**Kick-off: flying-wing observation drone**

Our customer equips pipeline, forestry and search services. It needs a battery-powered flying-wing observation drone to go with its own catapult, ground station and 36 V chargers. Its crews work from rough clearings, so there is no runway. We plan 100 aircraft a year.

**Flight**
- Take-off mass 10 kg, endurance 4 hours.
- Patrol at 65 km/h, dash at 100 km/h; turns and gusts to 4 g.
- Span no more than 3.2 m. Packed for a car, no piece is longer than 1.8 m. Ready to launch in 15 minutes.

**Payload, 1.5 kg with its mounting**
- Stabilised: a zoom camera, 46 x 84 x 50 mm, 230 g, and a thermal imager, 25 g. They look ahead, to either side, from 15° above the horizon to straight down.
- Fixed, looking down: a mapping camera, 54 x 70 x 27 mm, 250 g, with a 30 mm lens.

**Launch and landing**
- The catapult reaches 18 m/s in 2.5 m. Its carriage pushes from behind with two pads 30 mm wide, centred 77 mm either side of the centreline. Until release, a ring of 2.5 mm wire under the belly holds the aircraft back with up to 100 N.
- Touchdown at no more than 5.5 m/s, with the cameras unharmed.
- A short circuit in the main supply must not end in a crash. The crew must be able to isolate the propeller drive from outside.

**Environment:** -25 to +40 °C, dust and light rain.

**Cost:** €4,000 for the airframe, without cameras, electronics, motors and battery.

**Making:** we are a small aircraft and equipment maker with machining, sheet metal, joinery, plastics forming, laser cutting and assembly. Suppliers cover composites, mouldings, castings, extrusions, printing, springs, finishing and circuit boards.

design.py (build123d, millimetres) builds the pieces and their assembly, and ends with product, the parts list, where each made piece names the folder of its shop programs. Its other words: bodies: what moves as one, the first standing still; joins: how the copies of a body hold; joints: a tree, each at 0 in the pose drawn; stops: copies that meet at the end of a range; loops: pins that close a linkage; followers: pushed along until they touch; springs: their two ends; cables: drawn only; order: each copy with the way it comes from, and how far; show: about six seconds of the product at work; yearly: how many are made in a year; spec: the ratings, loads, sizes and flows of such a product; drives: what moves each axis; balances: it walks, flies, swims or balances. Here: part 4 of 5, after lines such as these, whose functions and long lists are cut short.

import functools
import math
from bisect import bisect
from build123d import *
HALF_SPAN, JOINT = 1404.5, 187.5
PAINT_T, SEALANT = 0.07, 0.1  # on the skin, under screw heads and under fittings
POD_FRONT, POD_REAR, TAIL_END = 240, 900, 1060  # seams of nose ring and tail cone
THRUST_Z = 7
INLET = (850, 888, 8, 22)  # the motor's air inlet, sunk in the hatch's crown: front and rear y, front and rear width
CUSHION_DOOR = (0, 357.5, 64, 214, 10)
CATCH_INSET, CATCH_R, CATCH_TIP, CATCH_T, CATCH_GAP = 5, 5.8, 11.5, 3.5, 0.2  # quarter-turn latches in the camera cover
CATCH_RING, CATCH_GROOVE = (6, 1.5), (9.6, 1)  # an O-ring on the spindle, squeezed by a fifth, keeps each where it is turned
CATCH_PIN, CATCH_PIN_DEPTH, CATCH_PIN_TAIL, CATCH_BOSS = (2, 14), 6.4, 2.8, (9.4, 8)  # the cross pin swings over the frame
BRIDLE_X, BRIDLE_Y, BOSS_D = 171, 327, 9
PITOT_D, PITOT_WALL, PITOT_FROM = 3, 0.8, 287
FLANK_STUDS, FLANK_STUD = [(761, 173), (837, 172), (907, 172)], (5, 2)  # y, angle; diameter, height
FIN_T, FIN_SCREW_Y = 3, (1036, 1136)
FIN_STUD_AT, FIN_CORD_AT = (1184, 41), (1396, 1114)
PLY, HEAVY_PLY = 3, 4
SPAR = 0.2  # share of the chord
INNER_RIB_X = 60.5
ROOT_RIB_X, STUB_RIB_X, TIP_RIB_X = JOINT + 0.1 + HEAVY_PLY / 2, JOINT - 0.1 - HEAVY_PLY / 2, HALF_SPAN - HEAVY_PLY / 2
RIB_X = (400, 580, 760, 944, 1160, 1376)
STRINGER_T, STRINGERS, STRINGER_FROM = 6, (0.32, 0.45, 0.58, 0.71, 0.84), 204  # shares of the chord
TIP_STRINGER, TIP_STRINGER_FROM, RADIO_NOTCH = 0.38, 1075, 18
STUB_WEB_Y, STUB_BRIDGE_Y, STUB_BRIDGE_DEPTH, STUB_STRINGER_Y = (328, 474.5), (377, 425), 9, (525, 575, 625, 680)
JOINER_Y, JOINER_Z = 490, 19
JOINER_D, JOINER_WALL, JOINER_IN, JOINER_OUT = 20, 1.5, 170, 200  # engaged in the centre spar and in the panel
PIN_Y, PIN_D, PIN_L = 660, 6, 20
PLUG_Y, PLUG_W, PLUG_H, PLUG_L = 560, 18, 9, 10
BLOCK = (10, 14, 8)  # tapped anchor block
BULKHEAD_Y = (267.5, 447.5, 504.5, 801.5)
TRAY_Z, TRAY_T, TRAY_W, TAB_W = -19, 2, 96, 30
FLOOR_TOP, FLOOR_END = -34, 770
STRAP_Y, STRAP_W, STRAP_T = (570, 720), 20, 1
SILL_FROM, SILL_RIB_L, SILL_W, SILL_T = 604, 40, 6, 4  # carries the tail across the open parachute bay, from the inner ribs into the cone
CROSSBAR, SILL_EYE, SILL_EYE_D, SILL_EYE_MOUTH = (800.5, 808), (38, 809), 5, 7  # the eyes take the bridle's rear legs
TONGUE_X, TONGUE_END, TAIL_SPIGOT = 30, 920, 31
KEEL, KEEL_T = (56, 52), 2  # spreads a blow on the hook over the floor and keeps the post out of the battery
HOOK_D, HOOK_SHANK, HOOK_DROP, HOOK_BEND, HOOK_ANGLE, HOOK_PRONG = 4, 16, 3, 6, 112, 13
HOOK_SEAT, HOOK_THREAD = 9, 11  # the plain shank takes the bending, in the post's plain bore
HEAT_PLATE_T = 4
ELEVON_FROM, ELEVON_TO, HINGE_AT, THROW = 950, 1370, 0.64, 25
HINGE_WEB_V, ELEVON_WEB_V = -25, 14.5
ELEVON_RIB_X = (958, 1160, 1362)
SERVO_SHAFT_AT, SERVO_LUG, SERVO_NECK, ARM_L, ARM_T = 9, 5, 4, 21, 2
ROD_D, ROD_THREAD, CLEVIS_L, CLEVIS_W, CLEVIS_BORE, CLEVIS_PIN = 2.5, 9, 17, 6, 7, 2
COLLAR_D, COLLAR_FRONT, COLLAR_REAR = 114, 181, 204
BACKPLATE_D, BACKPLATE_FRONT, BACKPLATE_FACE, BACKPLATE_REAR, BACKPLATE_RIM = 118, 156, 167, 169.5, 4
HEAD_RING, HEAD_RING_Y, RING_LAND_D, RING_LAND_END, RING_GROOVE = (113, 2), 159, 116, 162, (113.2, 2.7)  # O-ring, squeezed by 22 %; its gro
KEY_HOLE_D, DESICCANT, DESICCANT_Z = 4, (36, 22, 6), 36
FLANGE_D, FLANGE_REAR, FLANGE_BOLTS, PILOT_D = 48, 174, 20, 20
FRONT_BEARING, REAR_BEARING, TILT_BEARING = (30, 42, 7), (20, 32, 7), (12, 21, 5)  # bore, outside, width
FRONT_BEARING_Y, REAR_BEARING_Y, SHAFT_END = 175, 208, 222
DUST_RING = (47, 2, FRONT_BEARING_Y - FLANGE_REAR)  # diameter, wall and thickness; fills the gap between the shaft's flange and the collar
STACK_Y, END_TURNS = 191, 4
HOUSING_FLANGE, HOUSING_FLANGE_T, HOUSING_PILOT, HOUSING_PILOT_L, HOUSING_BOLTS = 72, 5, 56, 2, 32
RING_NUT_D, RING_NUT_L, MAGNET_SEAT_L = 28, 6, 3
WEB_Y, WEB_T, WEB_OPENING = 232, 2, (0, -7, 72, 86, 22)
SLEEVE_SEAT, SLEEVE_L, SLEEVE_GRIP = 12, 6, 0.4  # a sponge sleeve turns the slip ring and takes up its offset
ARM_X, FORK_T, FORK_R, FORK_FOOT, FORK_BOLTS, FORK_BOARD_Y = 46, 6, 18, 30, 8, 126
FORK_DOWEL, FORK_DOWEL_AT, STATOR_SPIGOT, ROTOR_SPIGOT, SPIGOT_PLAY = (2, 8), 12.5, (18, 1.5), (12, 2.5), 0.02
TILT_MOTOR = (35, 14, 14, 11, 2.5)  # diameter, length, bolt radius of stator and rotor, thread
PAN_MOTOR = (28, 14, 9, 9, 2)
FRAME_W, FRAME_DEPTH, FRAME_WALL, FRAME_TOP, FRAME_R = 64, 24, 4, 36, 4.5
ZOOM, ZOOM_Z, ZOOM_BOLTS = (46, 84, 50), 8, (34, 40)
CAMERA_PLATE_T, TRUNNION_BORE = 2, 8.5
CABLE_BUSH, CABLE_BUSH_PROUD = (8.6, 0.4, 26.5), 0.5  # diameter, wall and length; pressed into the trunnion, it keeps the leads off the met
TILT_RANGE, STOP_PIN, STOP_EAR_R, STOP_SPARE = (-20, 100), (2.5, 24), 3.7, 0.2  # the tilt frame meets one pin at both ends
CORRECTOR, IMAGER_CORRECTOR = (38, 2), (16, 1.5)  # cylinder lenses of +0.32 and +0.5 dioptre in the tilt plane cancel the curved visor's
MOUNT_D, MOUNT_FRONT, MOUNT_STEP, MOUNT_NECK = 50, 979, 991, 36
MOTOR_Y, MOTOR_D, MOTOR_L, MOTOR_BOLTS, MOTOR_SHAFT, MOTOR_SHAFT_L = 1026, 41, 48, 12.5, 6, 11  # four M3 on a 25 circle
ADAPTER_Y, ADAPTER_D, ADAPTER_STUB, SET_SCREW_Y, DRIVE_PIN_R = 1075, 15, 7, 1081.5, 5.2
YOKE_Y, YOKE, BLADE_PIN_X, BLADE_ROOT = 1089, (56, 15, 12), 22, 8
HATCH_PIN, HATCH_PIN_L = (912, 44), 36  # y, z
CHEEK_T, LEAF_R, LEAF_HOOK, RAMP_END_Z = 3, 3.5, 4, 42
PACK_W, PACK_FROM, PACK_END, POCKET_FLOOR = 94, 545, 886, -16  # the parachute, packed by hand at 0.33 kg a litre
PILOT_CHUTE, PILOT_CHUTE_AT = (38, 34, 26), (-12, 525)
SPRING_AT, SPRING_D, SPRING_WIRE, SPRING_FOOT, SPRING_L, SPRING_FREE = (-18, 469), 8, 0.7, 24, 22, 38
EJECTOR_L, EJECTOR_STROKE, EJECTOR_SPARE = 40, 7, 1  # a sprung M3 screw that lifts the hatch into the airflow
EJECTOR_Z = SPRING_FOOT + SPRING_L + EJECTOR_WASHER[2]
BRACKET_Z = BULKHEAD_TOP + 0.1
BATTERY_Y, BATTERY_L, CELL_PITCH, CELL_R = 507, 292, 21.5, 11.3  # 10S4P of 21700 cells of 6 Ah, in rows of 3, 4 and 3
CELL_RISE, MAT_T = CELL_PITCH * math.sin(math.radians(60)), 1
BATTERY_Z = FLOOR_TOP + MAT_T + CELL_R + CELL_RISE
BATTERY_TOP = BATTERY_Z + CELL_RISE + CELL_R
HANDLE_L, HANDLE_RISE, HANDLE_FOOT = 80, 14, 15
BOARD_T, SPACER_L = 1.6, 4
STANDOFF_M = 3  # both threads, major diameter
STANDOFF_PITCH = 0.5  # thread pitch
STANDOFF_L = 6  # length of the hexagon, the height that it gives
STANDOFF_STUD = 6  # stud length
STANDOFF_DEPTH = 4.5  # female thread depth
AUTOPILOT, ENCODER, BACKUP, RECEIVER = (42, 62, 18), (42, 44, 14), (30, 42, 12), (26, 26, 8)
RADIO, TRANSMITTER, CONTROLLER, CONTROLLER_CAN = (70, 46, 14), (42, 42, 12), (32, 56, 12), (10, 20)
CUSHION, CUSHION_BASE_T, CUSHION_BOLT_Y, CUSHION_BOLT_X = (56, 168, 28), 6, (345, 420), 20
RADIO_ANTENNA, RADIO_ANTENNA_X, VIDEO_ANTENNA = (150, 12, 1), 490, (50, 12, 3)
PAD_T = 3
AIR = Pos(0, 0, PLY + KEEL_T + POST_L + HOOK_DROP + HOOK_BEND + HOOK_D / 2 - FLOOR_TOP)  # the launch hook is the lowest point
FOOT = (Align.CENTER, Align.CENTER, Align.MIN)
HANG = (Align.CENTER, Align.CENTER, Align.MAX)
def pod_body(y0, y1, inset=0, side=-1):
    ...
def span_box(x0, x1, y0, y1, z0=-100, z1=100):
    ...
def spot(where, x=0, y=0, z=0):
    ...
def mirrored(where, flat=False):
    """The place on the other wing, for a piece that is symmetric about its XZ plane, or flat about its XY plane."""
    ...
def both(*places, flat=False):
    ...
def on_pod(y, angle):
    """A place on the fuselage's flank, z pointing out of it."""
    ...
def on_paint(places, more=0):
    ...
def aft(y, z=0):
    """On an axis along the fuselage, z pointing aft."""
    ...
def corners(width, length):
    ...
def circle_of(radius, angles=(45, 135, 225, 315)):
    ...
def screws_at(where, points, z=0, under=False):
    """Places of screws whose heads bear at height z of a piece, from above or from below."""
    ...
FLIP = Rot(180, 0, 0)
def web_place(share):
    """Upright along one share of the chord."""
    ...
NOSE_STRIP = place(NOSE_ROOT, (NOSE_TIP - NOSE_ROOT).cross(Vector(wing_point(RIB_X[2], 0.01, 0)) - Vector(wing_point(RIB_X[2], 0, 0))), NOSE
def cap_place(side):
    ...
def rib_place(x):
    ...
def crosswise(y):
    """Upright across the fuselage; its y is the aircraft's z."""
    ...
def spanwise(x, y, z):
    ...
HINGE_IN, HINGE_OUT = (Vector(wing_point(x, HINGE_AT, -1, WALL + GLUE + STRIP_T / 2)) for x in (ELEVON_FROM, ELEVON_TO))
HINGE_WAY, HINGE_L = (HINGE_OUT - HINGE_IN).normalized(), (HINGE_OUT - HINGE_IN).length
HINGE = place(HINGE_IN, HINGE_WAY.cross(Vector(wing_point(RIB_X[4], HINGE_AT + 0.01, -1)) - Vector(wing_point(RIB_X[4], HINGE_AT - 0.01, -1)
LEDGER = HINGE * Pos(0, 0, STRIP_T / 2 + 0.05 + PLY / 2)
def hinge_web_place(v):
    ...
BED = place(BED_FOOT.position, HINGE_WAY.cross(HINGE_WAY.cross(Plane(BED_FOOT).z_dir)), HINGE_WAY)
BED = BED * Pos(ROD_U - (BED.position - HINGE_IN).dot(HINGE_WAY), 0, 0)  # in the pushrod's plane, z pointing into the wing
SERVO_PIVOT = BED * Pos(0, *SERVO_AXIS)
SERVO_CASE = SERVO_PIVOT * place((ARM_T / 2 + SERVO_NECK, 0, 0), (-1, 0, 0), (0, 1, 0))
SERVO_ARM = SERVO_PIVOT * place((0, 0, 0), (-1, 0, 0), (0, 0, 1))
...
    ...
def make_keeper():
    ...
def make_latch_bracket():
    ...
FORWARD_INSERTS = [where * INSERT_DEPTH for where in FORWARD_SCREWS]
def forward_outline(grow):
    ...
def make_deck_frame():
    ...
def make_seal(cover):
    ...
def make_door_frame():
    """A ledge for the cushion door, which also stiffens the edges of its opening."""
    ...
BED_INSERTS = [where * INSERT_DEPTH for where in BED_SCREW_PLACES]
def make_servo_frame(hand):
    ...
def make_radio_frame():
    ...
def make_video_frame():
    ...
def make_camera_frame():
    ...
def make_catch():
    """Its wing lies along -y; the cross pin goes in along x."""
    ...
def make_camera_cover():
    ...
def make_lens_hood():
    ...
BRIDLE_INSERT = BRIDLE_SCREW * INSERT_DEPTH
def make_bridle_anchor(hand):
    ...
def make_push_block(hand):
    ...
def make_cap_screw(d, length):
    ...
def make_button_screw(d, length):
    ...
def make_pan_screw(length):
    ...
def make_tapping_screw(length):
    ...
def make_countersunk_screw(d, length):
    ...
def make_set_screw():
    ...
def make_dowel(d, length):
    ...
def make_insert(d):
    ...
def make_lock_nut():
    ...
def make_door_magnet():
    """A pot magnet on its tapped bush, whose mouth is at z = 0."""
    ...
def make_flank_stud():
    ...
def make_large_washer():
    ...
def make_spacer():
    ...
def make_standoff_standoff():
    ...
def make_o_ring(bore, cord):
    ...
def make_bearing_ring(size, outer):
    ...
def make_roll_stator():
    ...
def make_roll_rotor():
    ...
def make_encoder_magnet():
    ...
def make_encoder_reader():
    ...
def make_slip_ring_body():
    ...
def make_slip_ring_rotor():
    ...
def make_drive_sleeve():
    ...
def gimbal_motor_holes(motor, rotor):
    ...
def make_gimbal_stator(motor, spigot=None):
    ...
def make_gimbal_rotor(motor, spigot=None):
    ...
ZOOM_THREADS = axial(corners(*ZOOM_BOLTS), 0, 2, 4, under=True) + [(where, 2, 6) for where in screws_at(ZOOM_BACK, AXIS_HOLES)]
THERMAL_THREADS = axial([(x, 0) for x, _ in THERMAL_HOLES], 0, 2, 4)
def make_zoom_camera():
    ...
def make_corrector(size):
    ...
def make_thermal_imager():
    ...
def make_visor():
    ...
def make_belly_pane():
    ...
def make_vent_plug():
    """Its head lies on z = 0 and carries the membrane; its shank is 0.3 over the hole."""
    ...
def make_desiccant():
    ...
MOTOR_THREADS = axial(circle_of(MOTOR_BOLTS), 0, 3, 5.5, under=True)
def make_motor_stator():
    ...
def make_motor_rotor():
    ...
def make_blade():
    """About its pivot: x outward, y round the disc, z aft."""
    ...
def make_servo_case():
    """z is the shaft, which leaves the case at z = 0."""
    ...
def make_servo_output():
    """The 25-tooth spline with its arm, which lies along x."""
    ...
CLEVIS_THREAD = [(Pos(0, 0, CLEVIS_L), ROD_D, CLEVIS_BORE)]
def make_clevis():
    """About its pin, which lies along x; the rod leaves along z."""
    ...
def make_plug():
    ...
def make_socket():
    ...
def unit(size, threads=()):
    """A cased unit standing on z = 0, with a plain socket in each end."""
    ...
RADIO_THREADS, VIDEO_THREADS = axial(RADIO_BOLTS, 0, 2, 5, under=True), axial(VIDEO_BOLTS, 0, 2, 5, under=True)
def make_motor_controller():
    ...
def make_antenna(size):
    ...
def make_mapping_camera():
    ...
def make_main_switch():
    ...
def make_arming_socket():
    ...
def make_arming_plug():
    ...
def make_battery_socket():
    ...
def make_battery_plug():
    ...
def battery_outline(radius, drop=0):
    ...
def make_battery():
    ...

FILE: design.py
def make_battery_handle():
    """A bow of webbing along y, whose feet lie under the pack's sleeve."""
    with BuildPart() as handle:
        with BuildSketch(Plane.YZ):
            with BuildLine():
                for half, rise in ((HANDLE_L / 2, HANDLE_RISE), (HANDLE_L / 2 - 2, HANDLE_RISE - STRAP_T)):
                    ThreePointArc((-half, 0), (0, rise), (half, 0))
                for way in (1, -1):
                    Line((way * HANDLE_L / 2, 0), (way * (HANDLE_L / 2 - 2), 0))
            make_face()
            with Locations(*[(way * (HANDLE_L + HANDLE_FOOT - 4) / 2, STRAP_T / 2) for way in (1, -1)]):
                Rectangle(HANDLE_FOOT, STRAP_T)
        extrude(amount=STRAP_W / 2, both=True)
    return handle.part


def make_battery_strap():
    """250 go round pack and floor, and the other 110 lie on top as a second layer."""
    with BuildPart() as strap:
        extrude(battery_outline(CELL_R + 2 * STRAP_T, MAT_T + PLY), STRAP_W / 2, both=True)
        add(span_box(-60, 60, -STRAP_W, STRAP_W, 5), mode=Mode.INTERSECT)
        extrude(battery_outline(CELL_R + STRAP_T, MAT_T + PLY), STRAP_W / 2, both=True)
        extrude(battery_outline(CELL_R + 0.02, MAT_T + PLY), STRAP_W, both=True, mode=Mode.SUBTRACT)
    return strap.part


def make_parachute():
    """It lies over the battery and the sill, and fills the pocket behind the crossbar."""
    middle, (front, _, _, width) = BATTERY_Y + BATTERY_L / 2, INLET
    with BuildPart() as pack:
        add(span_box(-PACK_W / 2, PACK_W / 2, PACK_FROM, PACK_END))
        with Locations(SILL * Pos(0, PACK_END, SILL_T / 2 + 0.02)):
            Box(2 * PACK_W, 2 * PACK_END, 200, align=HANG, mode=Mode.SUBTRACT)
        add(span_box(1 - TONGUE_X, TONGUE_X - 1, SILL_EYE[1] + 6, PACK_END, POCKET_FLOOR))
        add(pod_body(PACK_FROM - 3, PACK_END + 3, 2, 1), mode=Mode.INTERSECT)
        extrude(battery_outline(CELL_R + 2 * STRAP_T + 0.02).moved(Pos(0, BATTERY_Y, BATTERY_Z)), BATTERY_L + 1, dir=(0, 1, 0), mode=Mode.SUBTRACT)
        add(span_box(-STRAP_W / 2 - 0.5, STRAP_W / 2 + 0.5, middle - HANDLE_L / 2, middle + HANDLE_L / 2, z1=BATTERY_TOP + HANDLE_RISE + 0.5), mode=Mode.SUBTRACT)
        add(span_box(-width / 2 - CHEEK_T - 1, width / 2 + CHEEK_T + 1, front - 8, POD_REAR, HATCH_PIN[1] - LEAF_R - 1), mode=Mode.SUBTRACT)
    return pack.part


def make_pilot_chute():
    with BuildPart() as pack:
        Box(*PILOT_CHUTE, align=FOOT)
        fillet(pack.edges().group_by(Axis.Z)[-1] + pack.edges().filter_by(Axis.Z), 8)
    return pack.part


CUSHION_THREADS = axial([(x, CUSHION_DOOR[1] - y) for x, y in CUSHION_BOLTS], 0, 3, CUSHION_BASE_T - 1, under=True)


def make_cushion_base():
    with BuildPart() as base:
        extrude(cover_outline((0, 0, *CUSHION[:2], 4)), CUSHION_BASE_T)
    return bored(base.part, CUSHION_THREADS)


def make_cushion():
    with BuildPart() as pack:
        with Locations((0, 0, CUSHION_BASE_T)):
            Box(*CUSHION[:2], CUSHION[2] - CUSHION_BASE_T, align=FOOT)
        fillet(pack.edges().group_by(Axis.Z)[-1] + pack.edges().filter_by(Axis.Z), 9)
    return pack.part


# ================================================================ assembly
def put(piece, *places):
    return [AIR * where * piece for where in places]


def flats(piece, *places):
    return put(piece, *both(*places, flat=True))


HERE = Location()
PLUG_SEAT = spanwise(JOINT + 0.1, PLUG_Y, PLUG_Z)
RADIO_LID, VIDEO_LID = (seat * Pos(0, 0, PLATE_T / 2) for seat in (RADIO_SEAT, VIDEO_SEAT))
TILT_FRAME = GIMBAL * Rot(90, 0, 0)
IDLE_SIDE = GIMBAL * Rot(0, -90, 0)
ADAPTER = aft(ADAPTER_Y, THRUST_Z)
MOTOR = aft(MOTOR_Y, THRUST_Z)
BLADE_BOLTS = [YOKE_SEAT * where for where, _, _ in YOKE_PIVOTS]
CONTROLLER_SEAT = HEAT_SEAT * FLIP * Pos(0, 6, HEAT_PLATE_T / 2)
BATTERY_SEAT = Pos(0, BATTERY_Y, BATTERY_Z)

if __name__ == "__main__":
    assembly = Compound(children=[
        # centre section
        AIR * make_lower_shell(),  # Lower shell-1
        AIR * make_upper_shell(),  # Upper shell-1
        AIR * make_nose_ring(),  # Nose ring-1
        AIR * make_tail_cone(),  # Tail cone-1
        *put(make_front_bulkhead(), crosswise(BULKHEAD_Y[0])),  # Front bulkhead
        *put(make_spar_bulkhead(1), crosswise(BULKHEAD_Y[1])),  # Tray bulkhead
        *put(make_spar_bulkhead(2), crosswise(BULKHEAD_Y[2])),  # Floor bulkhead
        *put(make_rear_bulkhead(), crosswise(BULKHEAD_Y[3])),  # Rear bulkhead
        *put(make_tray(), Pos(0, 0, TRAY_Z)),  # Tray
        *put(make_floor(), Pos(0, 0, FLOOR_TOP - PLY / 2)),  # Battery floor
        *put(make_keel_plate(), Pos(0, 0, FLOOR_TOP - PLY - KEEL_T / 2)),  # Keel plate
        *put(make_sill(), SILL),  # Sill
        *flats(make_inner_rib(), rib_place(INNER_RIB_X)),  # Inner rib
        *flats(make_stub_rib(), rib_place(STUB_RIB_X)),  # Stub rib
        *put(make_centre_spar(), spanwise(-CENTRE_SPAR_L / 2, JOINER_Y, JOINER_Z)),  # Centre spar
        *flats(make_doubler(), *DOUBLERS),  # Pin doubler
        *flats(make_spar_doubler(), *SPAR_DOUBLERS),  # Spar doubler
        *flats(make_bridle_web(), crosswise(STUB_WEB_Y[0])),  # Bridle web
        *flats(make_stub_web(), crosswise(STUB_WEB_Y[1])),  # Stub web
        *flats(make_stub_bridge(1), crosswise(STUB_BRIDGE_Y[0])),  # Stub bridge A
        *flats(make_stub_bridge(2), crosswise(STUB_BRIDGE_Y[1])),  # Stub bridge B
        *flats(make_stub_stringer(1), crosswise(STUB_STRINGER_Y[0])),  # Stub stringer A
        *flats(make_stub_stringer(2), crosswise(STUB_STRINGER_Y[1])),  # Stub stringer B
        *flats(make_stub_stringer(3), crosswise(STUB_STRINGER_Y[2])),  # Stub stringer C
        *flats(make_stub_stringer(4), crosswise(STUB_STRINGER_Y[3])),  # Stub stringer D
        *put(make_socket(), *both(PLUG_SEAT * Pos(0, 0, -0.2))),  # Wing socket
        *put(make_hook_post(), POST),  # Hook post
        *put(make_launch_hook(), POST),  # Launch hook
        AIR * make_bridle_anchor(1),  # Left bridle anchor-1
        AIR * make_bridle_anchor(-1),  # Right bridle anchor-1
        AIR * make_push_block(1),  # Left push block-1
        AIR * make_push_block(-1),  # Right push block-1
        *put(make_insert(3), *both(BRIDLE_INSERT)),  # Bridle insert
        *put(make_button_screw(3, 5), *on_paint(both(BRIDLE_SCREW))),  # Bridle screw
        *put(make_pitot_tube(), aft(PITOT_FROM, BRIDLE_NOSE.Z) * Pos(BRIDLE_X, 0, 0)),  # Pitot tube
        *put(make_anchor_block(), *both(*LINK_BLOCKS, *FIN_BLOCKS)),  # Anchor block
        # covers
        AIR * make_deck_frame(),  # Deck frame-1
        AIR * make_seal(forward_outline),  # Deck seal-1
        AIR * make_seal(hatch_outline),  # Hatch seal-1
        AIR * make_forward_cover(),  # Forward cover-1
        *put(make_insert(2.5), *FORWARD_INSERTS),  # Deck insert
        *put(make_button_screw(2.5, 5), *on_paint(FORWARD_SCREWS)),  # Deck screw
        AIR * make_door_frame(),  # Door frame-1
        *put(make_striker(), *STRIKERS),  # Striker
        AIR * make_cushion_door(),  # Cushion door-1
        *put(make_button_screw(3, 6), *on_paint(DOOR_SCREWS)),  # Door screw
        *put(make_door_magnet(), *DOOR_MAGNETS),  # Door magnet
        AIR * make_camera_frame(),  # Camera frame-1
        AIR * make_camera_cover(),  # Camera cover-1
        AIR * make_lens_hood(),  # Lens hood-1
        *put(make_radome(), RADOME_SEAT * Pos(0, 0, 0.75)),  # Radome
        *put(make_antenna(VIDEO_ANTENNA), VIDEO_ANTENNA_SEAT),  # Video antenna
        *put(make_catch(), *CATCH_SEATS),  # Catch
        *put(make_o_ring(*CATCH_RING), *[seat * Pos(0, 0, (CATCH_GAP + CATCH_GROOVE[1]) / 2) for seat in CATCH_SEATS]),  # Catch ring
        *put(make_dowel(*CATCH_PIN), *[seat * CATCH_PIN_SEAT for seat in CATCH_SEATS]),  # Catch pin
        AIR * make_video_frame(),  # Video frame-1
        *put(make_video_plate(), VIDEO_LID),  # Video plate
        *put(make_tapping_screw(6.5), *screws_at(VIDEO_SEAT, VIDEO_HOLES, PLATE_T)),  # Video plate screw
        *put(make_pan_screw(4), *screws_at(VIDEO_SEAT, VIDEO_BOLTS, PLATE_T)),  # Transmitter screw
        AIR * make_radio_frame(),  # Radio frame-1
        *put(make_radio_plate(), RADIO_LID),  # Radio plate
        *put(make_tapping_screw(6.5), *screws_at(RADIO_SEAT, RADIO_HOLES, PLATE_T)),  # Radio plate screw
        *put(make_pan_screw(4), *screws_at(RADIO_SEAT, RADIO_BOLTS, PLATE_T)),  # Radio screw
        *put(make_heat_plate(), HEAT_SEAT),  # Heat plate
        # recovery gear
        AIR * make_hatch(),  # Hatch-1
        AIR * make_hinge_leaf(),  # Hinge leaf-1
        *put(make_flank_stud(), *both(*[on_pod(*at) * Pos(0, 0, PAINT_T) * FLIP for at in FLANK_STUDS])),  # Flank stud
        *put(make_dowel(2, HATCH_PIN_L), spanwise(-HATCH_PIN_L / 2, *HATCH_PIN)),  # Hatch pin
        AIR * make_keeper(),  # Keeper-1
        AIR * make_latch_bracket(),  # Latch bracket-1
        *put(make_dowel(CLEVIS_PIN, 8), LATCH_ARM * Pos(ARM_L, 0, -ARM_T / 2)),  # Latch pin
        *put(make_hatch_spring(), Pos(*SPRING_AT, SPRING_FOOT)),  # Hatch spring
        *put(make_large_washer(), Pos(*SPRING_AT, SPRING_FOOT + SPRING_L)),  # Ejector washer
        *put(make_cap_screw(3, EJECTOR_L), Pos(*SPRING_AT, EJECTOR_Z)),  # Ejector screw
        *put(make_lock_nut(), Pos(*SPRING_AT, BRACKET_Z - EJECTOR_STROKE) * FLIP),  # Ejector nut
        AIR * make_parachute(),  # Parachute-1
        *put(make_pilot_chute(), Pos(*PILOT_CHUTE_AT, BATTERY_TOP)),  # Pilot chute
        *put(make_cushion(), CUSHION_SEAT),  # Air cushion
        *put(make_cushion_base(), CUSHION_SEAT),  # Cushion base
        *put(make_button_screw(3, 6), *screws_at(HERE, CUSHION_BOLTS, TRAY_TOP)),  # Cushion screw
        # electrics
        *put(make_battery_mat(), Pos(0, BATTERY_Y, FLOOR_TOP + MAT_T / 2)),  # Battery mat
        *put(make_battery(), BATTERY_SEAT),  # Battery
        *put(make_battery_handle(), Pos(0, BATTERY_Y + BATTERY_L / 2, BATTERY_TOP)),  # Battery handle
        *put(make_battery_plug(), BATTERY_PLUG_SEAT),  # Battery plug
        *put(make_battery_socket(), BATTERY_PLUG_SEAT),  # Battery socket
        *put(make_battery_strap(), *[Pos(0, y, BATTERY_Z) for y in STRAP_Y]),  # Battery strap
        *put(make_power_board(), POWER_SEAT),  # Power board
        *put(make_standoff_standoff(), *screws_at(POWER_SEAT, POWER_HOLES, -STANDOFF_L)),  # Power board spacer
        *put(make_button_screw(3, 5), *screws_at(POWER_SEAT, POWER_HOLES, BOARD_T)),  # Power board screw
        *put(make_lock_nut(), *screws_at(POWER_SEAT, POWER_HOLES, -STANDOFF_L - TRAY_T, under=True)),  # Power board nut
        *put(make_autopilot_pad(), AUTOPILOT_SEAT * Pos(0, 0, -PAD_T / 2)),  # Autopilot pad
        *put(unit(AUTOPILOT), AUTOPILOT_SEAT),  # Autopilot
        *put(unit(ENCODER), ENCODER_SEAT),  # Video encoder
        *put(unit(BACKUP), BACKUP_SEAT),  # Backup battery
        *put(unit(RECEIVER), RECEIVER_SEAT),  # Satellite receiver
        *put(unit(RADIO, RADIO_THREADS), RADIO_SEAT * FLIP),  # Radio
        *put(make_antenna(RADIO_ANTENNA), RADIO_ANTENNA_SEAT),  # Radio antenna
        *put(unit(TRANSMITTER, VIDEO_THREADS), TRANSMITTER_SEAT),  # Video transmitter
        *put(make_motor_controller(), CONTROLLER_SEAT),  # Motor controller
        *put(make_mapping_camera(), MAPPING_SEAT),  # Mapping camera
        *put(make_main_switch(), SWITCH_SEAT),  # Main switch
        *put(make_arming_socket(), ARMING_SEAT),  # Arming socket
        *put(make_arming_plug(), ARMING_SEAT),  # Arming plug
        # wing panels
        AIR * make_wing_skin(-1, 1),  # Left lower skin-1
        AIR * make_wing_skin(1, 1),  # Left upper skin-1
        AIR * make_wing_skin(-1, -1),  # Right lower skin-1
        AIR * make_wing_skin(1, -1),  # Right upper skin-1
        *flats(make_spar_cap(), cap_place(-1), cap_place(1)),  # Spar cap
        *flats(make_spar_web(), web_place(SPAR)),  # Spar web
        *flats(make_nose_strip(), NOSE_STRIP),  # Nose strip
        *flats(make_stringer(1), web_place(STRINGERS[0])),  # Stringer A
        *put(make_stringer(2), web_place(STRINGERS[1])),  # Stringer B
        *put(make_stringer(3), web_place(STRINGERS[2])),  # Stringer C
        *put(make_stringer(2, notched=True), mirrored(web_place(STRINGERS[1]), flat=True)),  # Notched stringer B
        *put(make_stringer(3, notched=True), mirrored(web_place(STRINGERS[2]), flat=True)),  # Notched stringer C
        *flats(make_stringer(4), web_place(STRINGERS[3])),  # Stringer D
        *flats(make_stringer(5), web_place(STRINGERS[4])),  # Stringer E
        *flats(make_tip_stringer(), web_place(TIP_STRINGER)),  # Tip stringer
        *flats(make_root_rib(), rib_place(ROOT_RIB_X)),  # Root rib
        *flats(make_rib(1), rib_place(RIB_X[0])),  # Rib A
        *flats(make_rib(2), rib_place(RIB_X[1])),  # Rib B
        *flats(make_rib(3), rib_place(RIB_X[2])),  # Rib C
        *flats(make_rib(4), rib_place(RIB_X[3])),  # Rib D
        *flats(make_rib(5), rib_place(RIB_X[4])),  # Rib E
        *flats(make_rib(6), rib_place(RIB_X[5])),  # Rib F
        *flats(make_tip_rib(), rib_place(TIP_RIB_X)),  # Tip rib
        *flats(make_hinge_web(), hinge_web_place(HINGE_WEB_V)),  # Hinge web
        *flats(make_hinge_ledger(), LEDGER),  # Hinge ledger
        *put(make_joiner_socket(), *both(spanwise(JOINT + 0.2, JOINER_Y, JOINER_Z))),  # Joiner socket
        *put(make_joiner(), *both(spanwise(JOINT - JOINER_IN, JOINER_Y, JOINER_Z))),  # Joiner
        *put(make_dowel(PIN_D, PIN_L), *both(spanwise(JOINT - PIN_L / 2, PIN_Y, PIN_Z))),  # Incidence pin
        *put(make_plug(), *both(PLUG_SEAT)),  # Wing plug
        *flats(make_wing_link(), LINK),  # Wing link
        *put(make_button_screw(3, 8), *both(*LINK_SCREWS)),  # Link screw
        *flats(make_fin(), rib_place(HALF_SPAN + FIN_T / 2)),  # Fin
        *put(make_button_screw(3, 12), *both(*FIN_SCREWS)),  # Fin screw
        *put(make_fin_stud(), *both(spanwise(HALF_SPAN, *FIN_STUD_AT) * FLIP)),  # Fin stud
        # elevons
        AIR * make_elevon_skin(-1, 1),  # Left lower elevon skin-1
        AIR * make_elevon_skin(1, 1),  # Left upper elevon skin-1
        AIR * make_elevon_skin(-1, -1),  # Right lower elevon skin-1
        AIR * make_elevon_skin(1, -1),  # Right upper elevon skin-1
        *flats(make_hinge_strip(), HINGE),  # Hinge strip
        *flats(make_elevon_web(), hinge_web_place(ELEVON_WEB_V)),  # Elevon web
        *flats(make_elevon_ledger(), LEDGER),  # Elevon ledger
        *flats(make_elevon_rib(1), rib_place(ELEVON_RIB_X[0])),  # Inner elevon rib
        *flats(make_elevon_rib(2), rib_place(ELEVON_RIB_X[1])),  # Middle elevon rib
        *flats(make_elevon_rib(3), rib_place(ELEVON_RIB_X[2])),  # Outer elevon rib
        *flats(make_horn(), HORN),  # Horn
        AIR * make_servo_frame(1),  # Left servo frame-1
        AIR * make_servo_frame(-1),  # Right servo frame-1
        *put(make_insert(3), *both(*BED_INSERTS)),  # Servo frame insert
        *put(make_button_screw(3, 5), *on_paint(both(*BED_SCREW_PLACES))),  # Servo frame screw
        *put(make_servo_case(), *both(SERVO_CASE), LATCH_CASE),  # Servo case
        *put(make_servo_output(), *both(SERVO_ARM), LATCH_ARM),  # Servo arm
        *put(make_tapping_screw(6.5), *both(*SERVO_SCREWS), *LATCH_SCREWS),  # Servo screw
        *put(make_pushrod(), *both(ROD)),  # Pushrod

        *put(make_clevis(), *both(*CLEVISES)),  # Clevis
        *put(make_dowel(CLEVIS_PIN, CLEVIS_W), *both(*CLEVIS_PINS)),  # Clevis pin
        *flats(make_servo_cover(), SERVO_LID),  # Servo cover
        *put(make_tapping_screw(6.5), *both(*SERVO_LID_SCREWS)),  # Servo cover screw
        # roll drive
        *put(make_collar(), aft(FRONT_BEARING_Y)),  # Collar
        *put(make_insert(3), *COLLAR_INSERTS),  # Collar insert
        *put(make_button_screw(3, 10), *COLLAR_SCREWS),  # Collar screw
        *put(make_roll_housing(), aft(HOUSING_Y)),  # Roll housing
        *put(make_button_screw(3, 8), *screws_at(aft(COLLAR_FRONT), circle_of(HOUSING_BOLTS, HOUSING_ANGLES), under=True)),  # Housing screw
        *put(make_roll_stator(), aft(STACK_Y)),  # Roll stator
        *put(make_roll_rotor(), aft(ROTOR_Y)),  # Roll rotor
        *put(make_roll_shaft(), aft(SHAFT_Y)),  # Roll shaft
        *put(make_bearing_ring(FRONT_BEARING, True), aft(FRONT_BEARING_Y)),  # Front bearing outer ring
        *put(make_bearing_ring(FRONT_BEARING, False), aft(FRONT_BEARING_Y)),  # Front bearing inner ring
        *put(tube(*DUST_RING), aft(FLANGE_REAR)),  # Dust ring
        *put(make_bearing_ring(REAR_BEARING, True), aft(REAR_BEARING_Y)),  # Rear bearing outer ring
        *put(make_bearing_ring(REAR_BEARING, False), aft(REAR_BEARING_Y)),  # Rear bearing inner ring
        *put(make_ring_nut(), aft(REAR_SEAT_END)),  # Ring nut
        *put(make_encoder_magnet(), aft(REAR_SEAT_END + RING_NUT_L - MAGNET_SEAT_L)),  # Encoder magnet
        AIR * make_slip_ring_carrier(),  # Slip ring carrier-1
        *put(make_button_screw(3, 8), *CARRIER_SCREWS),  # Carrier screw
        *put(make_plug(), HEAD_PLUG_SEAT),  # Head plug
        *put(make_socket(), HEAD_PLUG_SEAT * Pos(0, 0, -0.2)),  # Head socket
        *put(make_drive_sleeve(), aft(SHAFT_END - SLEEVE_L)),  # Drive sleeve
        *put(make_encoder_reader(), READER_SEAT),  # Encoder reader
        *put(make_slip_ring_body(), aft(WEB_Y + WEB_T)),  # Slip ring body
        *put(make_slip_ring_rotor(), aft(WEB_Y + WEB_T)),  # Slip ring rotor
        *put(make_tapping_screw(6.5), *SLIP_RING_SCREWS),  # Slip ring screw
        *put(make_axis_board(), ROLL_BOARD, *FORK_BOARDS),  # Axis board
        *put(make_tapping_screw(6.5), *ROLL_BOARD_SCREWS),  # Roll board screw
        # head
        *put(make_backplate(), aft(BACKPLATE_FRONT)),  # Backplate
        *put(make_cap_screw(3, 6), *screws_at(aft(BACKPLATE_FACE), circle_of(FLANGE_BOLTS), under=True)),  # Flange screw
        *put(make_o_ring(*HEAD_RING), aft(HEAD_RING_Y)),  # Head ring
        *put(make_vent_plug(), *screws_at(aft(BACKPLATE_FACE), KEY_AT, under=True)),  # Vent plug
        *put(make_desiccant(), aft(BACKPLATE_FACE, DESICCANT_Z) * FLIP),  # Desiccant
        *put(make_fork_arm(), *both(FORK_ARM)),  # Fork arm
        *put(make_dowel(*FORK_DOWEL), *screws_at(aft(BACKPLATE_REAR), FORK_DOWELS, under=True)),  # Fork dowel
        *put(make_dowel(*STOP_PIN), FORK_ARM * Pos(*STOP_AT, FORK_T - STOP_PIN[1])),  # Stop pin
        *put(make_button_screw(2.5, 8), *screws_at(aft(BACKPLATE_REAR), FORK_HOLES)),  # Fork screw
        *put(make_spacer(), *[where for board in FORK_BOARDS for where in screws_at(board, AXIS_HOLES, -SPACER_L)]),  # Fork board spacer
        *put(make_cap_screw(2, 10), *[where for board in FORK_BOARDS for where in screws_at(board, AXIS_HOLES, BOARD_T)]),  # Fork board screw
        *put(make_gimbal_stator(TILT_MOTOR, STATOR_SPIGOT), TILT_MOTOR_SEAT),  # Tilt stator
        *put(make_gimbal_rotor(TILT_MOTOR, ROTOR_SPIGOT), TILT_MOTOR_SEAT),  # Tilt rotor
        *put(make_button_screw(2.5, 10), *screws_at(FORK_ARM, circle_of(TILT_MOTOR[2]), FORK_T)),  # Tilt stator screw
        *put(make_button_screw(2.5, 8), *screws_at(TILT_MOTOR_SEAT, circle_of(TILT_MOTOR[3]), TILT_MOTOR[1] + FRAME_WALL)),  # Tilt rotor screw
        *put(make_tilt_frame(), TILT_FRAME),  # Tilt frame
        *put(make_trunnion(), IDLE_SIDE * Pos(0, 0, FRAME_W / 2 - FRAME_WALL)),  # Trunnion
        *put(tube(*CABLE_BUSH), IDLE_SIDE * Pos(0, 0, FRAME_W / 2 - FRAME_WALL - CABLE_BUSH_PROUD)),  # Cable bush
        *put(make_bearing_ring(TILT_BEARING, True), IDLE_SIDE * Pos(0, 0, ARM_X + FORK_T - TILT_BEARING[2])),  # Tilt bearing outer ring
        *put(make_bearing_ring(TILT_BEARING, False), IDLE_SIDE * Pos(0, 0, ARM_X + FORK_T - TILT_BEARING[2])),  # Tilt bearing inner ring
        *put(make_gimbal_stator(PAN_MOTOR), PAN_MOTOR_SEAT),  # Pan stator
        *put(make_gimbal_rotor(PAN_MOTOR), PAN_MOTOR_SEAT),  # Pan rotor
        *put(make_cap_screw(2, 8), *screws_at(PAN_MOTOR_SEAT, circle_of(PAN_MOTOR[2]), -FRAME_WALL, under=True)),  # Pan stator screw
        *put(make_camera_plate(), CAMERA_PLATE),  # Camera plate
        *put(make_countersunk_screw(2, 6), *screws_at(CAMERA_PLATE, circle_of(PAN_MOTOR[3]), CAMERA_PLATE_T / 2)),  # Pan rotor screw
        *put(make_thermal_imager(), THERMAL_SEAT),  # Thermal imager
        *put(make_corrector(IMAGER_CORRECTOR), THERMAL_SEAT * THERMAL_FRONT * FLIP),  # Imager corrector
        *put(make_countersunk_screw(2, 5), *screws_at(CAMERA_PLATE, THERMAL_HOLES, CAMERA_PLATE_T / 2)),  # Imager screw
        *put(make_zoom_camera(), ZOOM_SEAT),  # Zoom camera
        *put(make_corrector(CORRECTOR), ZOOM_SEAT * ZOOM_BACK * Pos(0, 0, -ZOOM[1] - CORRECTOR[1])),  # Corrector
        *put(make_sensor_board(), SENSOR_BOARD),  # Sensor board
        *put(make_spacer(), *screws_at(SENSOR_BOARD, AXIS_HOLES, -SPACER_L)),  # Sensor board spacer
        *put(make_cap_screw(2, 10), *screws_at(SENSOR_BOARD, AXIS_HOLES, BOARD_T)),  # Sensor board screw
        *put(make_cap_screw(2, 5), *screws_at(CAMERA_PLATE, corners(*ZOOM_BOLTS), -CAMERA_PLATE_T / 2, under=True)),  # Zoom camera screw
        AIR * make_head_shell(),  # Head shell-1
        *put(make_button_screw(2.5, 8), *SHELL_SCREWS),  # Shell screw
        AIR * make_visor(),  # Visor-1
        AIR * make_belly_pane(),  # Belly pane-1
        # propeller drive
        *put(make_motor_mount(), aft(MOUNT_FRONT, THRUST_Z)),  # Motor mount
        *put(make_button_screw(3, 6), *MOUNT_SCREWS),  # Mount screw
        *put(make_motor_stator(), MOTOR),  # Motor stator
        *put(make_motor_rotor(), MOTOR),  # Motor rotor
        *put(make_cap_screw(3, 8), *screws_at(MOTOR, circle_of(MOTOR_BOLTS), -3, under=True)),  # Motor screw
        *put(make_motor_ring(), aft(RING_Y, THRUST_Z)),  # Motor ring
        *put(make_propeller_adapter(), ADAPTER),  # Propeller adapter
        *put(make_set_screw(), ADAPTER * SET_SCREW),  # Set screw
        *put(make_dowel(2, 8), ADAPTER * Pos(DRIVE_PIN_R, 0, ADAPTER_L - 3)),  # Drive pin
        *put(make_yoke(), YOKE_SEAT),  # Yoke
        *put(make_spinner(), YOKE_SEAT * Pos(0, 0, YOKE[2])),  # Spinner
        *put(make_blade(), *BLADES),  # Blade
        *put(make_cap_screw(3, 20), *BLADE_BOLTS),  # Blade bolt
        *put(make_lock_nut(), *[where * Pos(0, 0, -YOKE[1]) * FLIP for where in BLADE_BOLTS]),  # Blade nut
    ])


# ================================================================ product
def world(point):
    return [round(v, 3) for v in spot(AIR, *Vector(point))]


def way_of(vector):
    return [round(v, 5) for v in Vector(vector).normalized()]


def on_side(vector, hand):
    return Vector(hand * vector.X, vector.Y, vector.Z)


def some(name, count, batch=0):
    """The names of count copies; batch 1 gives the next count, which lie on the right wing."""
    return [f"{name}-{batch * count + k + 1}" for k in range(count)]


def first(*names):
    return [f"{name}-1" for name in names]


def made(material, finish, *names, **more):
    return {name: {"folder": name.lower().replace(" ", "_"), "material": material, "finish": finish, **more} for name in names}


def standard(size, *names, **more):
    return {name: {"bought": size, **more} for name in names}


def bought(what, material, finish, grams, **more):
    return {"bought": what, "material": material, "finish": finish, "grams": grams, **more}


PITCH = {2: 0.4, 2.5: 0.45, 3: 0.5, 4: 0.7, 6: 1, 20: SHAFT_PITCH}


def thread(d, start, end, male=False):
    return {"male": male, "d": d, "pitch": PITCH[d], "from": [round(v, 3) for v in start], "to": [round(v, 3) for v in end]}


def tapped(holes):
    return [thread(d, where.position, spot(where, z=-depth)) for where, d, depth in holes]


def glued(piece, *others):
    return [[piece, other, "glue"] for other in others]


def step(copies, way=None, travel=200):
    return {"put": [copies] if isinstance(copies, str) else copies, **({"from": way_of(way), "travel": travel} if way else {})}


def sidestep(copy, aside, out=(0, 0, 80)):
    """It comes down beside its place, and slides in."""
    return {"put": [copy], "path": [[round(v, 2) for v in aside], list(out)]}


def driven(copies, places, travel=30):
    """Screws and inserts, each along its own axis."""
    return [step(copy, Plane(where).z_dir, travel) for copy, where in zip(copies, places)]


SKIN, DARK, BLACK, PLYWOOD = "#dcdcda paint", "#2b2b2d paint", "black anodised", "birch"
ALU, ALU_7075, NYLON = "aluminium 6061-T6", "aluminium 7075-T6", "PA12"
SERVO_NAME = "sealed flat metal-geared wing servo 30 x 36 x 10, 7.4 V, 0.82 N m"
ROLL_MOTOR_NAME = "frameless gimbal motor 50 x 8, bore 26, 12 V, 4.8 ohm, 0.25 N m"
TILT_MOTOR_NAME = "hollow-shaft gimbal motor 35 x 14, spigots 18 and 12, 12 V, 12 ohm, 0.1 N m, with encoder"
PAN_MOTOR_NAME = "hollow-shaft gimbal motor 28 x 14, 12 V, 14 ohm, 0.04 N m, with encoder"
MOTOR_NAME = "brushless outrunner motor 3520, ventilated, 260 KV, 36 V 900 W, shaft 6"
FRONT_BEARING_NAME = "thin section bearing 30 x 42 x 7, radial, 2.9 kN"
SLIP_RING_NAME = "capsule slip ring 12.5, one 75 ohm HD-SDI channel and 12 ways, 2 A"
CLEVIS_NAME = "sprung steel clevis M2.5 with its pin"
BATTERY_NAME = "lithium-ion battery pack 10S4P, 36 V 24 Ah, with protection board, thermistor and webbing handle"
CUSHION_NAME = "packed landing cushion 700 x 300 x 220, 2 kPa, on a base with its blower, 7.4 V 8 W"  # unrolls aft, under the centre of gravity and the hook
UP, DOWN, AHEAD, ASTERN, LEFT, RIGHT = (0, 0, 1), (0, 0, -1), (0, -1, 0), (0, 1, 0), (1, 0, 0), (-1, 0, 0)
SIDES = [("left", 1, 0), ("right", -1, 1)]  # name, hand, batch
RIBS = ["Root rib", *[f"Rib {letter}" for letter in "ABCDEF"], "Tip rib"]
ELEVON_RIBS = [f"{where} elevon rib" for where in ("Inner", "Middle", "Outer")]
STUB_BRIDGES, STUB_STRINGERS = [f"Stub bridge {letter}" for letter in "AB"], [f"Stub stringer {letter}" for letter in "ABCD"]

PIECES = {
    **made("PC-ABS", SKIN, "Lower shell", "Upper shell", "Hatch", "Forward cover", "Cushion door", "Fin", "Servo cover"),
    **made("PC-ABS", SKIN, *[f"{side} {level} {kind}" for side in ("Left", "Right") for level in ("lower", "upper") for kind in ("skin", "elevon skin")]),
    **made("plywood", PLYWOOD, "Front bulkhead", "Tray bulkhead", "Floor bulkhead", "Rear bulkhead", "Battery floor", "Inner rib", "Stub rib", "Pin doubler"),
    **made("plywood", PLYWOOD, "Spar doubler", "Bridle web", "Stub web", *STUB_BRIDGES),
    **made("plywood", PLYWOOD, "Spar web", "Nose strip", "Hinge web", "Hinge ledger", "Elevon web", "Elevon ledger", *RIBS, *ELEVON_RIBS),
    **made("foam", "white foam", *[f"Stringer {letter}" for letter in "ABCDE"], "Notched stringer B", "Notched stringer C", "Tip stringer", *STUB_STRINGERS),
    **made(NYLON, SKIN, "Nose ring", "Tail cone", "Camera cover", "Hinge leaf"),
    **made(NYLON, DARK, "Left bridle anchor", "Right bridle anchor"),
    **made(NYLON, "white plastic", "Deck frame", "Door frame", "Camera frame", "Video frame", "Radio frame", "Keeper", "Latch bracket", "Left servo frame", "Right servo frame"),
    **made(NYLON, "white plastic", "Left push block", "Right push block", "Slip ring carrier"),
    **made(NYLON, SKIN, "Head shell", inside="black paint"),
    **made(NYLON, DARK, "Lens hood"),
    **made("phenolic laminate", "#2b2b2d plastic", "Tray", "Horn"),
    **made(NYLON, "black plastic", "Catch"),
    **made("acrylic", "black plastic", "Radome"),
    **made("foam", "black foam", "Autopilot pad", "Battery mat"),
    **made("fabric", "#b9a441 fabric", "Hinge strip"),
    **made(ALU_7075, "aluminium", "Spar cap", "Centre spar", "Joiner", "Sill"),
    **made(ALU, "aluminium", "Joiner socket", "Keel plate", "Tilt frame", "Trunnion", "Camera plate"),
    **made(ALU, "#9a9c9e paint", "Video plate", "Radio plate"),
    **made(ALU, BLACK, "Wing link", "Fin stud", "Heat plate", "Collar", "Motor ring", "Yoke"),
    **made(ALU, "aluminium", "Anchor block", threads=tapped([(HERE, 3, BLOCK[2])])),
    **made(ALU, "aluminium", "Hook post", threads=[thread(4, (0, 0, HOOK_SEAT), (0, 0, POST_TOP))]),
    **made("mild steel S235", "zinc steel", "Striker"),
    **made(ALU, "aluminium", "Roll housing", threads=tapped(HOUSING_THREADS)),
    **made(ALU, BLACK, "Roll shaft", threads=[*tapped(SHAFT_THREADS), thread(20, (0, 0, SHAFT_THREAD_FROM), (0, 0, SHAFT_END - SHAFT_Y), male=True)]),
    **made(ALU, "aluminium", "Ring nut", threads=[thread(20, (0, 0, 0), (0, 0, RING_NUT_L))]),
    **made(ALU, BLACK, "Backplate", threads=tapped(BACKPLATE_THREADS)),
    **made(ALU, "aluminium", "Fork arm", threads=tapped(FORK_END_THREADS + axial(FORK_BOARD_HOLES, FORK_T, 2, FORK_T))),
    **made(ALU, "aluminium", "Motor mount", threads=tapped(MOUNT_THREADS)),
    **made(ALU_7075, BLACK, "Propeller adapter", threads=[*tapped(ADAPTER_THREAD), thread(6, (0, 0, ADAPTER_L + YOKE[2] - 2), (0, 0, ADAPTER_OUTSIDE[-1][1]), male=True)]),
    **made(ALU, BLACK, "Spinner", threads=[thread(6, (0, 0, 0), (0, 0, SPINNER_BORE_L))]),
    **made("stainless steel 304", "stainless steel", "Launch hook", threads=[thread(4, (0, 0, HOOK_SHANK - HOOK_THREAD), (0, 0, HOOK_SHANK), male=True)]),
    **made("stainless steel 304", "stainless steel", "Pushrod", threads=[thread(2.5, (0, 0, z), (0, 0, z + ROD_THREAD), male=True) for z in (0, ROD_L - ROD_THREAD)]),
    **made("brass C260", "#c0281e paint", "Pitot tube"),
    **made("spring steel", "steel", "Hatch spring"),
    **made("FR4", "green", "Power board", "Axis board", "Sensor board"),
    # Every machine screw without a lock nut goes in with medium thread lock; those in the weather are black zinc-plated
    **standard("ISO7380 M3x5", "Bridle screw", "Servo frame screw", "Power board screw"),
    **standard("ISO7380 M3x6", "Door screw", "Cushion screw", "Mount screw"),
    **standard("ISO7380 M3x8", "Housing screw", "Carrier screw"),
    **standard("ISO7380 M3x8", "Link screw", finish="blackened steel"),
    **standard("ISO7380 M3x10", "Collar screw", finish="blackened steel"),
    **standard("ISO7380 M3x12", "Fin screw"),
    **standard("ISO7380 M2.5x5", "Deck screw"),
    **standard("ISO7380 M2.5x8", "Fork screw", "Tilt rotor screw", "Shell screw"),
    **standard("ISO7380 M2.5x10", "Tilt stator screw"),
    **standard("ISO4762 M2x5", "Zoom camera screw"),
    **standard("ISO4762 M2x8", "Pan stator screw"),
    **standard("ISO4762 M2x10", "Fork board screw", "Sensor board screw"),
    **standard("ISO4762 M3x6", "Flange screw"),
    **standard("ISO4762 M3x8", "Motor screw"),
    **standard("ISO4762 M3x20", "Blade bolt", finish="blackened steel"),
    **standard("ISO7045 M2x4", "Transmitter screw", "Radio screw"),
    **standard("ISO10642 M2x5", "Imager screw"),
    **standard("ISO10642 M2x6", "Pan rotor screw"),
    **standard("ISO4026 M3x5", "Set screw"),
    **standard("TAPPING 2.2x6.5", "Video plate screw", "Radio plate screw", "Servo screw", "Servo cover screw", "Slip ring screw", "Roll board screw"),
    **standard("FOOT 5x2", "Flank stud", finish="#dcdcda plastic"),
    **standard("ISO10511 M3", "Power board nut", "Blade nut", "Ejector nut"),
    **standard("ISO4762 M3x40", "Ejector screw"),
    **standard("INSERT M3x4", "Bridle insert", "Servo frame insert", "Collar insert"),
    **standard("INSERT M2.5x4", "Deck insert"),
    **standard("ISO2338 2x8", "Latch pin", "Drive pin", "Fork dowel"),
    **standard("ISO2338 2x14", "Catch pin"),
    **standard("ISO2338 2x36", "Hatch pin"),
    **standard("ISO2338 2.5x24", "Stop pin"),
    **standard("ORING 6x1.5", "Catch ring"),
    **standard("ORING 113x2", "Head ring"),
    **standard("ISO2338 6x20", "Incidence pin"),
    **standard("BEARING 6804", "Rear bearing outer ring", "Rear bearing inner ring"),
    **standard("BEARING 6801", "Tilt bearing outer ring", "Tilt bearing inner ring"),
    "Front bearing outer ring": bought(FRONT_BEARING_NAME, "steel", "steel", 13),
    "Front bearing inner ring": bought(FRONT_BEARING_NAME, "steel", "steel", 12),
    "Ejector washer": bought("large washer ISO7093 M3, 9 x 0.8", "steel", "zinc steel", 0.3),
    "Power board spacer": bought("male-female hexagon standoff M3 x 6 + 6, 5.5 across flats, brass", "brass", "brass", 1.41, threads=[
        thread(STANDOFF_M, (0, 0, -1.5 * STANDOFF_PITCH), (0, 0, -STANDOFF_STUD), male=True), *tapped([(Pos(0, 0, STANDOFF_L), STANDOFF_M, STANDOFF_DEPTH)])]),
    **{name: bought("spacer sleeve 4 x 2.2 x 4", "aluminium", "aluminium", 0.1) for name in ("Fork board spacer", "Sensor board spacer")},
    **{name: bought("closed-cell EPDM foam strip 2 x 2.4, self-adhesive", "foam", "black foam", 0.3) for name in ("Deck seal", "Hatch seal")},
    "Cable bush": bought("nylon cable bush 8.6 x 7.8, 26.5 long", "PA6", "white plastic", 0.3),
    "Drive sleeve": bought("silicone sponge tube 12.4 x 7.6, 6 long", "silicone", "#a8442c rubber", 0.2),
    "Dust ring": bought("PTFE felt ring 47 x 43 x 1, with adhesive back", "fabric", "#e8e8e4 fabric", 0.2),
    "Vent plug": bought("push-in vent plug with ePTFE membrane, for a 4 hole", "silicone", "black rubber", 0.2),
    "Desiccant": bought("silica gel sachet, 3 g", "fabric", "#e8e8e4 fabric", 3),
    "Head plug": bought("keyed blind-mating connector, 6 poles and two 75 ohm coaxial contacts, plug, 5 A", "PA6", "black plastic", 3),
    "Head socket": bought("keyed blind-mating connector, 6 poles and two 75 ohm coaxial contacts, floating socket, 5 A", "PA6", "black plastic", 2),
    "Roll stator": bought(ROLL_MOTOR_NAME, "steel", "copper", 84),
    "Roll rotor": bought(ROLL_MOTOR_NAME, "steel", "steel", 32.5),
    "Encoder magnet": bought("diametric ring magnet 35 x 23 x 4, N42SH, nickel-plated", "neodymium", "nickel", 16.5),
    "Encoder reader": bought("off-axis magnetic encoder module, 14 bit, 3.3 V", "FR4", "green", 1),
    "Slip ring body": bought(SLIP_RING_NAME, "ABS", "black plastic", 6),
    "Slip ring rotor": bought(SLIP_RING_NAME, "ABS", "black plastic", 3),
    "Tilt stator": bought(TILT_MOTOR_NAME, "aluminium", BLACK, 30, threads=tapped(gimbal_motor_holes(TILT_MOTOR, False))),
    "Tilt rotor": bought(TILT_MOTOR_NAME, "aluminium", BLACK, 22, threads=tapped(gimbal_motor_holes(TILT_MOTOR, True))),
    "Pan stator": bought(PAN_MOTOR_NAME, "aluminium", BLACK, 18, threads=tapped(gimbal_motor_holes(PAN_MOTOR, False))),
    "Pan rotor": bought(PAN_MOTOR_NAME, "aluminium", BLACK, 14, threads=tapped(gimbal_motor_holes(PAN_MOTOR, True))),
    "Zoom camera": bought("HD zoom camera block with HD-SDI output, 12 V 4 W", "aluminium", "black paint", 230, threads=tapped(ZOOM_THREADS)),
    "Corrector": bought("cylinder lens 38 x 2, +0.32 dioptre, coated", "glass", "clear", 6),
    "Thermal imager": bought("thermal camera core 21 x 21 with lens and composite video output, 5 V 1 W", "aluminium", "black paint", 25, threads=tapped(THERMAL_THREADS)),
    "Visor": bought("curved multispectral window, coated, R64 x 54 x 2", "glass", "#141416 glass", 76),
    "Belly pane": bought("multispectral window, coated, 102 x 54 x 2", "glass", "#b9bec2 glass", 45),
    "Imager corrector": bought("multispectral cylinder lens 16 x 1.5, +0.5 dioptre, coated", "glass", "clear", 1.2),
    "Mapping camera": bought("mapping camera with lens, 12 V 5 W", "aluminium", "black paint", 250),
    "Motor stator": bought(MOTOR_NAME, "steel", BLACK, 145, threads=tapped(MOTOR_THREADS)),
    "Motor rotor": bought(MOTOR_NAME, "steel", BLACK, 85),
    "Motor controller": bought("brushless speed controller 12S, 52 V 40 A, with brake and two 330 uF input capacitors", "aluminium", "black plastic", 58),
    "Blade": bought("folding carbon pusher blade 12.5 x 10, root 8, pivot 3", "carbon composite", "#1c1c1e plastic", 9),
    "Servo case": bought(SERVO_NAME, "aluminium", "#8c1c1c paint", 24),
    "Servo arm": bought(SERVO_NAME, "aluminium", "aluminium", 2),
    "Clevis": bought(CLEVIS_NAME, "steel", "steel", 1.6, threads=tapped(CLEVIS_THREAD)),
    "Clevis pin": bought(CLEVIS_NAME, "steel", "steel", 0.15),
    "Door magnet": bought("pot magnet 6 x 11.5 with M3 bush, 5 N", "steel", "zinc steel", 2, threads=tapped([(HERE, 3, POT_THREAD)])),
    "Wing plug": bought("keyed 6-pole wing connector, plug, 10 A", "PA6", "green plastic", 3),
    "Wing socket": bought("keyed 6-pole wing connector, socket with floating contacts, 10 A", "PA6", "green plastic", 2),
    "Battery": bought(BATTERY_NAME, "PVC", "#2a4f9c plastic", 3100),
    "Battery handle": bought(BATTERY_NAME, "fabric", "black fabric", 3),
    "Battery plug": bought("XT60 connector, plug, 60 A", "PA6", "yellow plastic", 4),
    "Battery socket": bought("XT60 connector, socket, 60 A", "PA6", "yellow plastic", 4),
    "Battery strap": bought("hook-and-loop strap 20 x 360", "fabric", "black fabric", 6),
    "Backup battery": bought("lithium polymer battery 7.4 V 0.6 Ah, with protection board and thermistor", "PVC", "#2a4f9c plastic", 32),
    "Autopilot": bought("autopilot with inertial and airspeed sensors, 5 V 2.5 W", "aluminium", "dark grey paint", 60),
    "Video encoder": bought("two-channel video encoder, HD-SDI and composite inputs, 12 V 3 W", "aluminium", "dark grey paint", 35),
    "Satellite receiver": bought("satellite receiver with patch antenna, 5 V 0.3 W", "ABS", "black plastic", 14),
    "Radio": bought("telemetry radio modem, 7.4 V 4 W", "aluminium", "aluminium", 60, threads=tapped(RADIO_THREADS)),
    "Radio antenna": bought("self-adhesive dipole antenna 150 x 12 with coaxial lead", "FR4", "black plastic", 5),
    "Video transmitter": bought("video transmitter, 12 V 6 W", "aluminium", "aluminium", 35, threads=tapped(VIDEO_THREADS)),
    "Main switch": bought("two-pole sealed slide switch, 50 V 3 A", "PA6", "light grey plastic", 3),
    "Video antenna": bought("self-adhesive patch antenna 50 x 12 with coaxial lead", "FR4", "black plastic", 4),
    "Arming socket": bought("anti-spark arming connector, socket, 60 A", "PA6", "yellow plastic", 6),
    "Arming plug": bought("anti-spark arming connector, loop plug, 60 A", "PA6", "yellow plastic", 6),
    "Parachute": bought("annular parachute 2.15 m, 3.5 m2, drag coefficient 2.2, with bridle, packed to 1.1 l", "fabric", "#d8641c fabric", 380),  # 4.8 m/s at 11 kg
    "Pilot chute": bought("pilot chute 0.45 m with its line, packed", "fabric", "#e8e8e4 fabric", 12),
    "Air cushion": bought(CUSHION_NAME, "fabric", "#6c7074 fabric", 75),
    "Cushion base": bought(CUSHION_NAME, "PA6", "black plastic", 95, threads=tapped(CUSHION_THREADS)),
}

def panel(side, hand, k):
    """Bodies, joins, joints and steps of one wing panel."""
    title, inboard = side.capitalize(), (-hand, 0, 0)
    lower, upper, flap_lower, flap_upper, frame = first(*[f"{title} {name}" for name in ("lower skin", "upper skin", "lower elevon skin", "upper elevon skin", "servo frame")])
    web, hinge_web, socket, joiner, pin, plug, strip, flap_web, horn, case, arm, rod, cover, fin, stud = (
        f"{name}-{k + 1}" for name in ("Spar web", "Hinge web", "Joiner socket", "Joiner", "Incidence pin", "Wing plug", "Hinge strip", "Elevon web", "Horn", "Servo case", "Servo arm", "Pushrod", "Servo cover", "Fin", "Fin stud"))
    nose, hinge_ledger, flap_ledger, tip_stringer = (f"{name}-{k + 1}" for name in ("Nose strip", "Hinge ledger", "Elevon ledger", "Tip stringer"))
    stringers = [f"{'Stringer' if hand > 0 else 'Notched stringer'} {letter}-1" if letter in "BC" else f"Stringer {letter}-{k + 1}" for letter in "ABCDE"] + [tip_stringer]
    ribs, flap_ribs = ([f"{name}-{k + 1}" for name in names] for names in (RIBS, ELEVON_RIBS))
    caps, clevises, pins, doubler = some("Spar cap", 2, k), some("Clevis", 2, k), some("Clevis pin", 2, k), some("Pin doubler", 2, k)[1]
    _, link_block, *fin_blocks = some("Anchor block", 4, k)
    inserts, hinge_way, bed_up = some("Servo frame insert", 4, k), on_side(HINGE_WAY, hand), on_side(Plane(BED).z_dir, hand)

    def mine(places):
        return both(*places)[k * len(places) :]

    def hinge(name, on, moves, point, **more):
        return {"name": name, "type": "hinge", "on": on, "moves": moves, "at": world(on_side(point, hand)), "axis": way_of(hinge_way * hand), **more}

    joins = [
        *glued(lower, caps[0], nose, *stringers, *ribs, hinge_web, frame, strip), *glued(upper, lower, caps[1], nose, *stringers, *ribs, hinge_web, link_block),
        *glued(web, *caps, *ribs[:-1], socket), *glued(hinge_ledger, hinge_web, strip), *glued(flap_ledger, flap_web, strip),
        *glued(socket, ribs[0], ribs[1], joiner), *glued(ribs[0], doubler, pin, plug), *glued(ribs[-1], *fin_blocks), *glued(fin, stud),
        *glued(rod, *clevises),  # thread lock keeps the set length
        *glued(flap_lower, strip, flap_web, horn, *flap_ribs), *glued(flap_upper, flap_lower, flap_web, horn, *flap_ribs),
        *[[a, b, "press"] for a, b in zip(pins, clevises)],  # riveted in one leg as sold
        *[[insert, frame, "press"] for insert in inserts]]  # knurled and melted in
    joints = [
        hinge(f"{side} elevon", "airframe", f"{side} elevon", HINGE_IN, range=[-THROW, THROW], flexes=strip),
        hinge(f"{side} servo", "airframe", f"{side} servo arm", SERVO_PIVOT.position, range=[-60, 60]),
        hinge(f"{side} pushrod", f"{side} servo arm", f"{side} pushrod", ARM_EYE_AT, range=[-70, 70])]
    steps = [
        step(lower), *([step("Radio frame-1", UP)] if hand < 0 else []), step([caps[0], nose, *stringers], UP), step(web, UP), step(ribs, UP), step(socket, inboard, 260), step(joiner, inboard, 260), step([doubler, hinge_web, *fin_blocks], UP),
        step([pin, plug], inboard), step(caps[1], UP),
        {"group": f"{side} servo frame", "steps": [step(frame), *driven(inserts, mine(BED_INSERTS))]}, step(f"@{side} servo frame", UP),
        *driven(some("Servo frame screw", 4, k), mine(BED_SCREW_PLACES)),
        *([step("Radio antenna-1", UP)] if hand < 0 else []),
        step(flap_lower, DOWN), step(strip, UP), step(flap_web, UP), step([hinge_ledger, flap_ledger], UP), step(horn, UP), step(flap_ribs, UP), step(flap_upper, UP),
        {"group": f"{side} upper skin", "steps": [step(upper), step(link_block, DOWN)]}, step(f"@{side} upper skin", UP),
        {"group": f"{side} linkage", "steps": [step([case, arm]), step(clevises[0], bed_up), step(pins[0], -hinge_way), step(rod, on_side(ROD_WAY, hand)), step(clevises[1], on_side(ROD_WAY, hand))]},
        step(f"@{side} linkage", bed_up), step(pins[1], -hinge_way, 15), step(some("Servo screw", 2, k), bed_up),
        step(cover, UP), *driven(some("Servo cover screw", 4, k), mine(SERVO_LID_SCREWS)),
        step(fin, (hand, 0, 0)), step(some("Fin screw", 2, k), (hand, 0, 0)), step(stud, inboard, 30)]
    if hand < 0:
        joins += glued(lower, "Radio frame-1") + glued(stringers[3], "Radio antenna-1")
        out = Plane(RADIO_SEAT).z_dir
        steps += [{"group": "radio", "steps": [step("Radio plate-1"), step("Radio-1", -out), step(some("Radio screw", 4), out)]}, step("@radio", out), step(some("Radio plate screw", len(RADIO_HOLES)), out)]
    return {
        "bodies": {f"{side} elevon": [flap_lower, flap_upper, flap_web, flap_ledger, horn, *flap_ribs], f"{side} servo arm": [arm], f"{side} pushrod": [rod, *clevises, *pins]},
        "joins": joins, "joints": joints,
        "loops": [{"between": [f"{side} pushrod", f"{side} elevon"], "at": world(on_side(HORN_EYE_AT, hand)), "axis": way_of(hinge_way)}],
        "drives": [{"joint": f"{side} elevon", "by": [case, arm], "rated": 0.55, "peak": 1.4, "speed": 220}],  # through the 21 : 36 linkage
        "order": [{"group": f"{side} panel", "steps": steps}, step(f"@{side} panel", (hand, 0, 0), 260), step(f"Wing link-{k + 1}", UP), step(some("Link screw", 2, k), Plane(mine([LINK])[0]).z_dir)]}


PANELS = [panel(*side) for side in SIDES]


def of_panels(key):
    return [entry for half in PANELS for entry in half[key]]


BULKHEADS = first("Front bulkhead", "Tray bulkhead", "Floor bulkhead", "Rear bulkhead")
CENTRE_RIBS = [*some("Inner rib", 2), *some("Stub rib", 2)]
STUB_BLOCKS = ["Anchor block-1", "Anchor block-5"]
HATCH_STUDS, TAIL_STUDS = ([f"Flank stud-{k}" for k in numbers] for numbers in ((1, 2, 4, 5), (3, 6)))
STUB_DOUBLERS = ["Pin doubler-1", "Pin doubler-3"]
PUSH_BLOCKS = first("Left push block", "Right push block")
BRIDLE_ANCHORS = first("Left bridle anchor", "Right bridle anchor")
CATCHES, CATCH_PINS, CATCH_RINGS = (some(name, 4) for name in ("Catch", "Catch pin", "Catch ring"))
CATCH_JOINTS = [f"catch {k + 1}" for k in range(4)]
VIDEO_OUT, LENS_OUT = (Plane(seat).z_dir for seat in (VIDEO_SEAT, RADOME_SEAT))
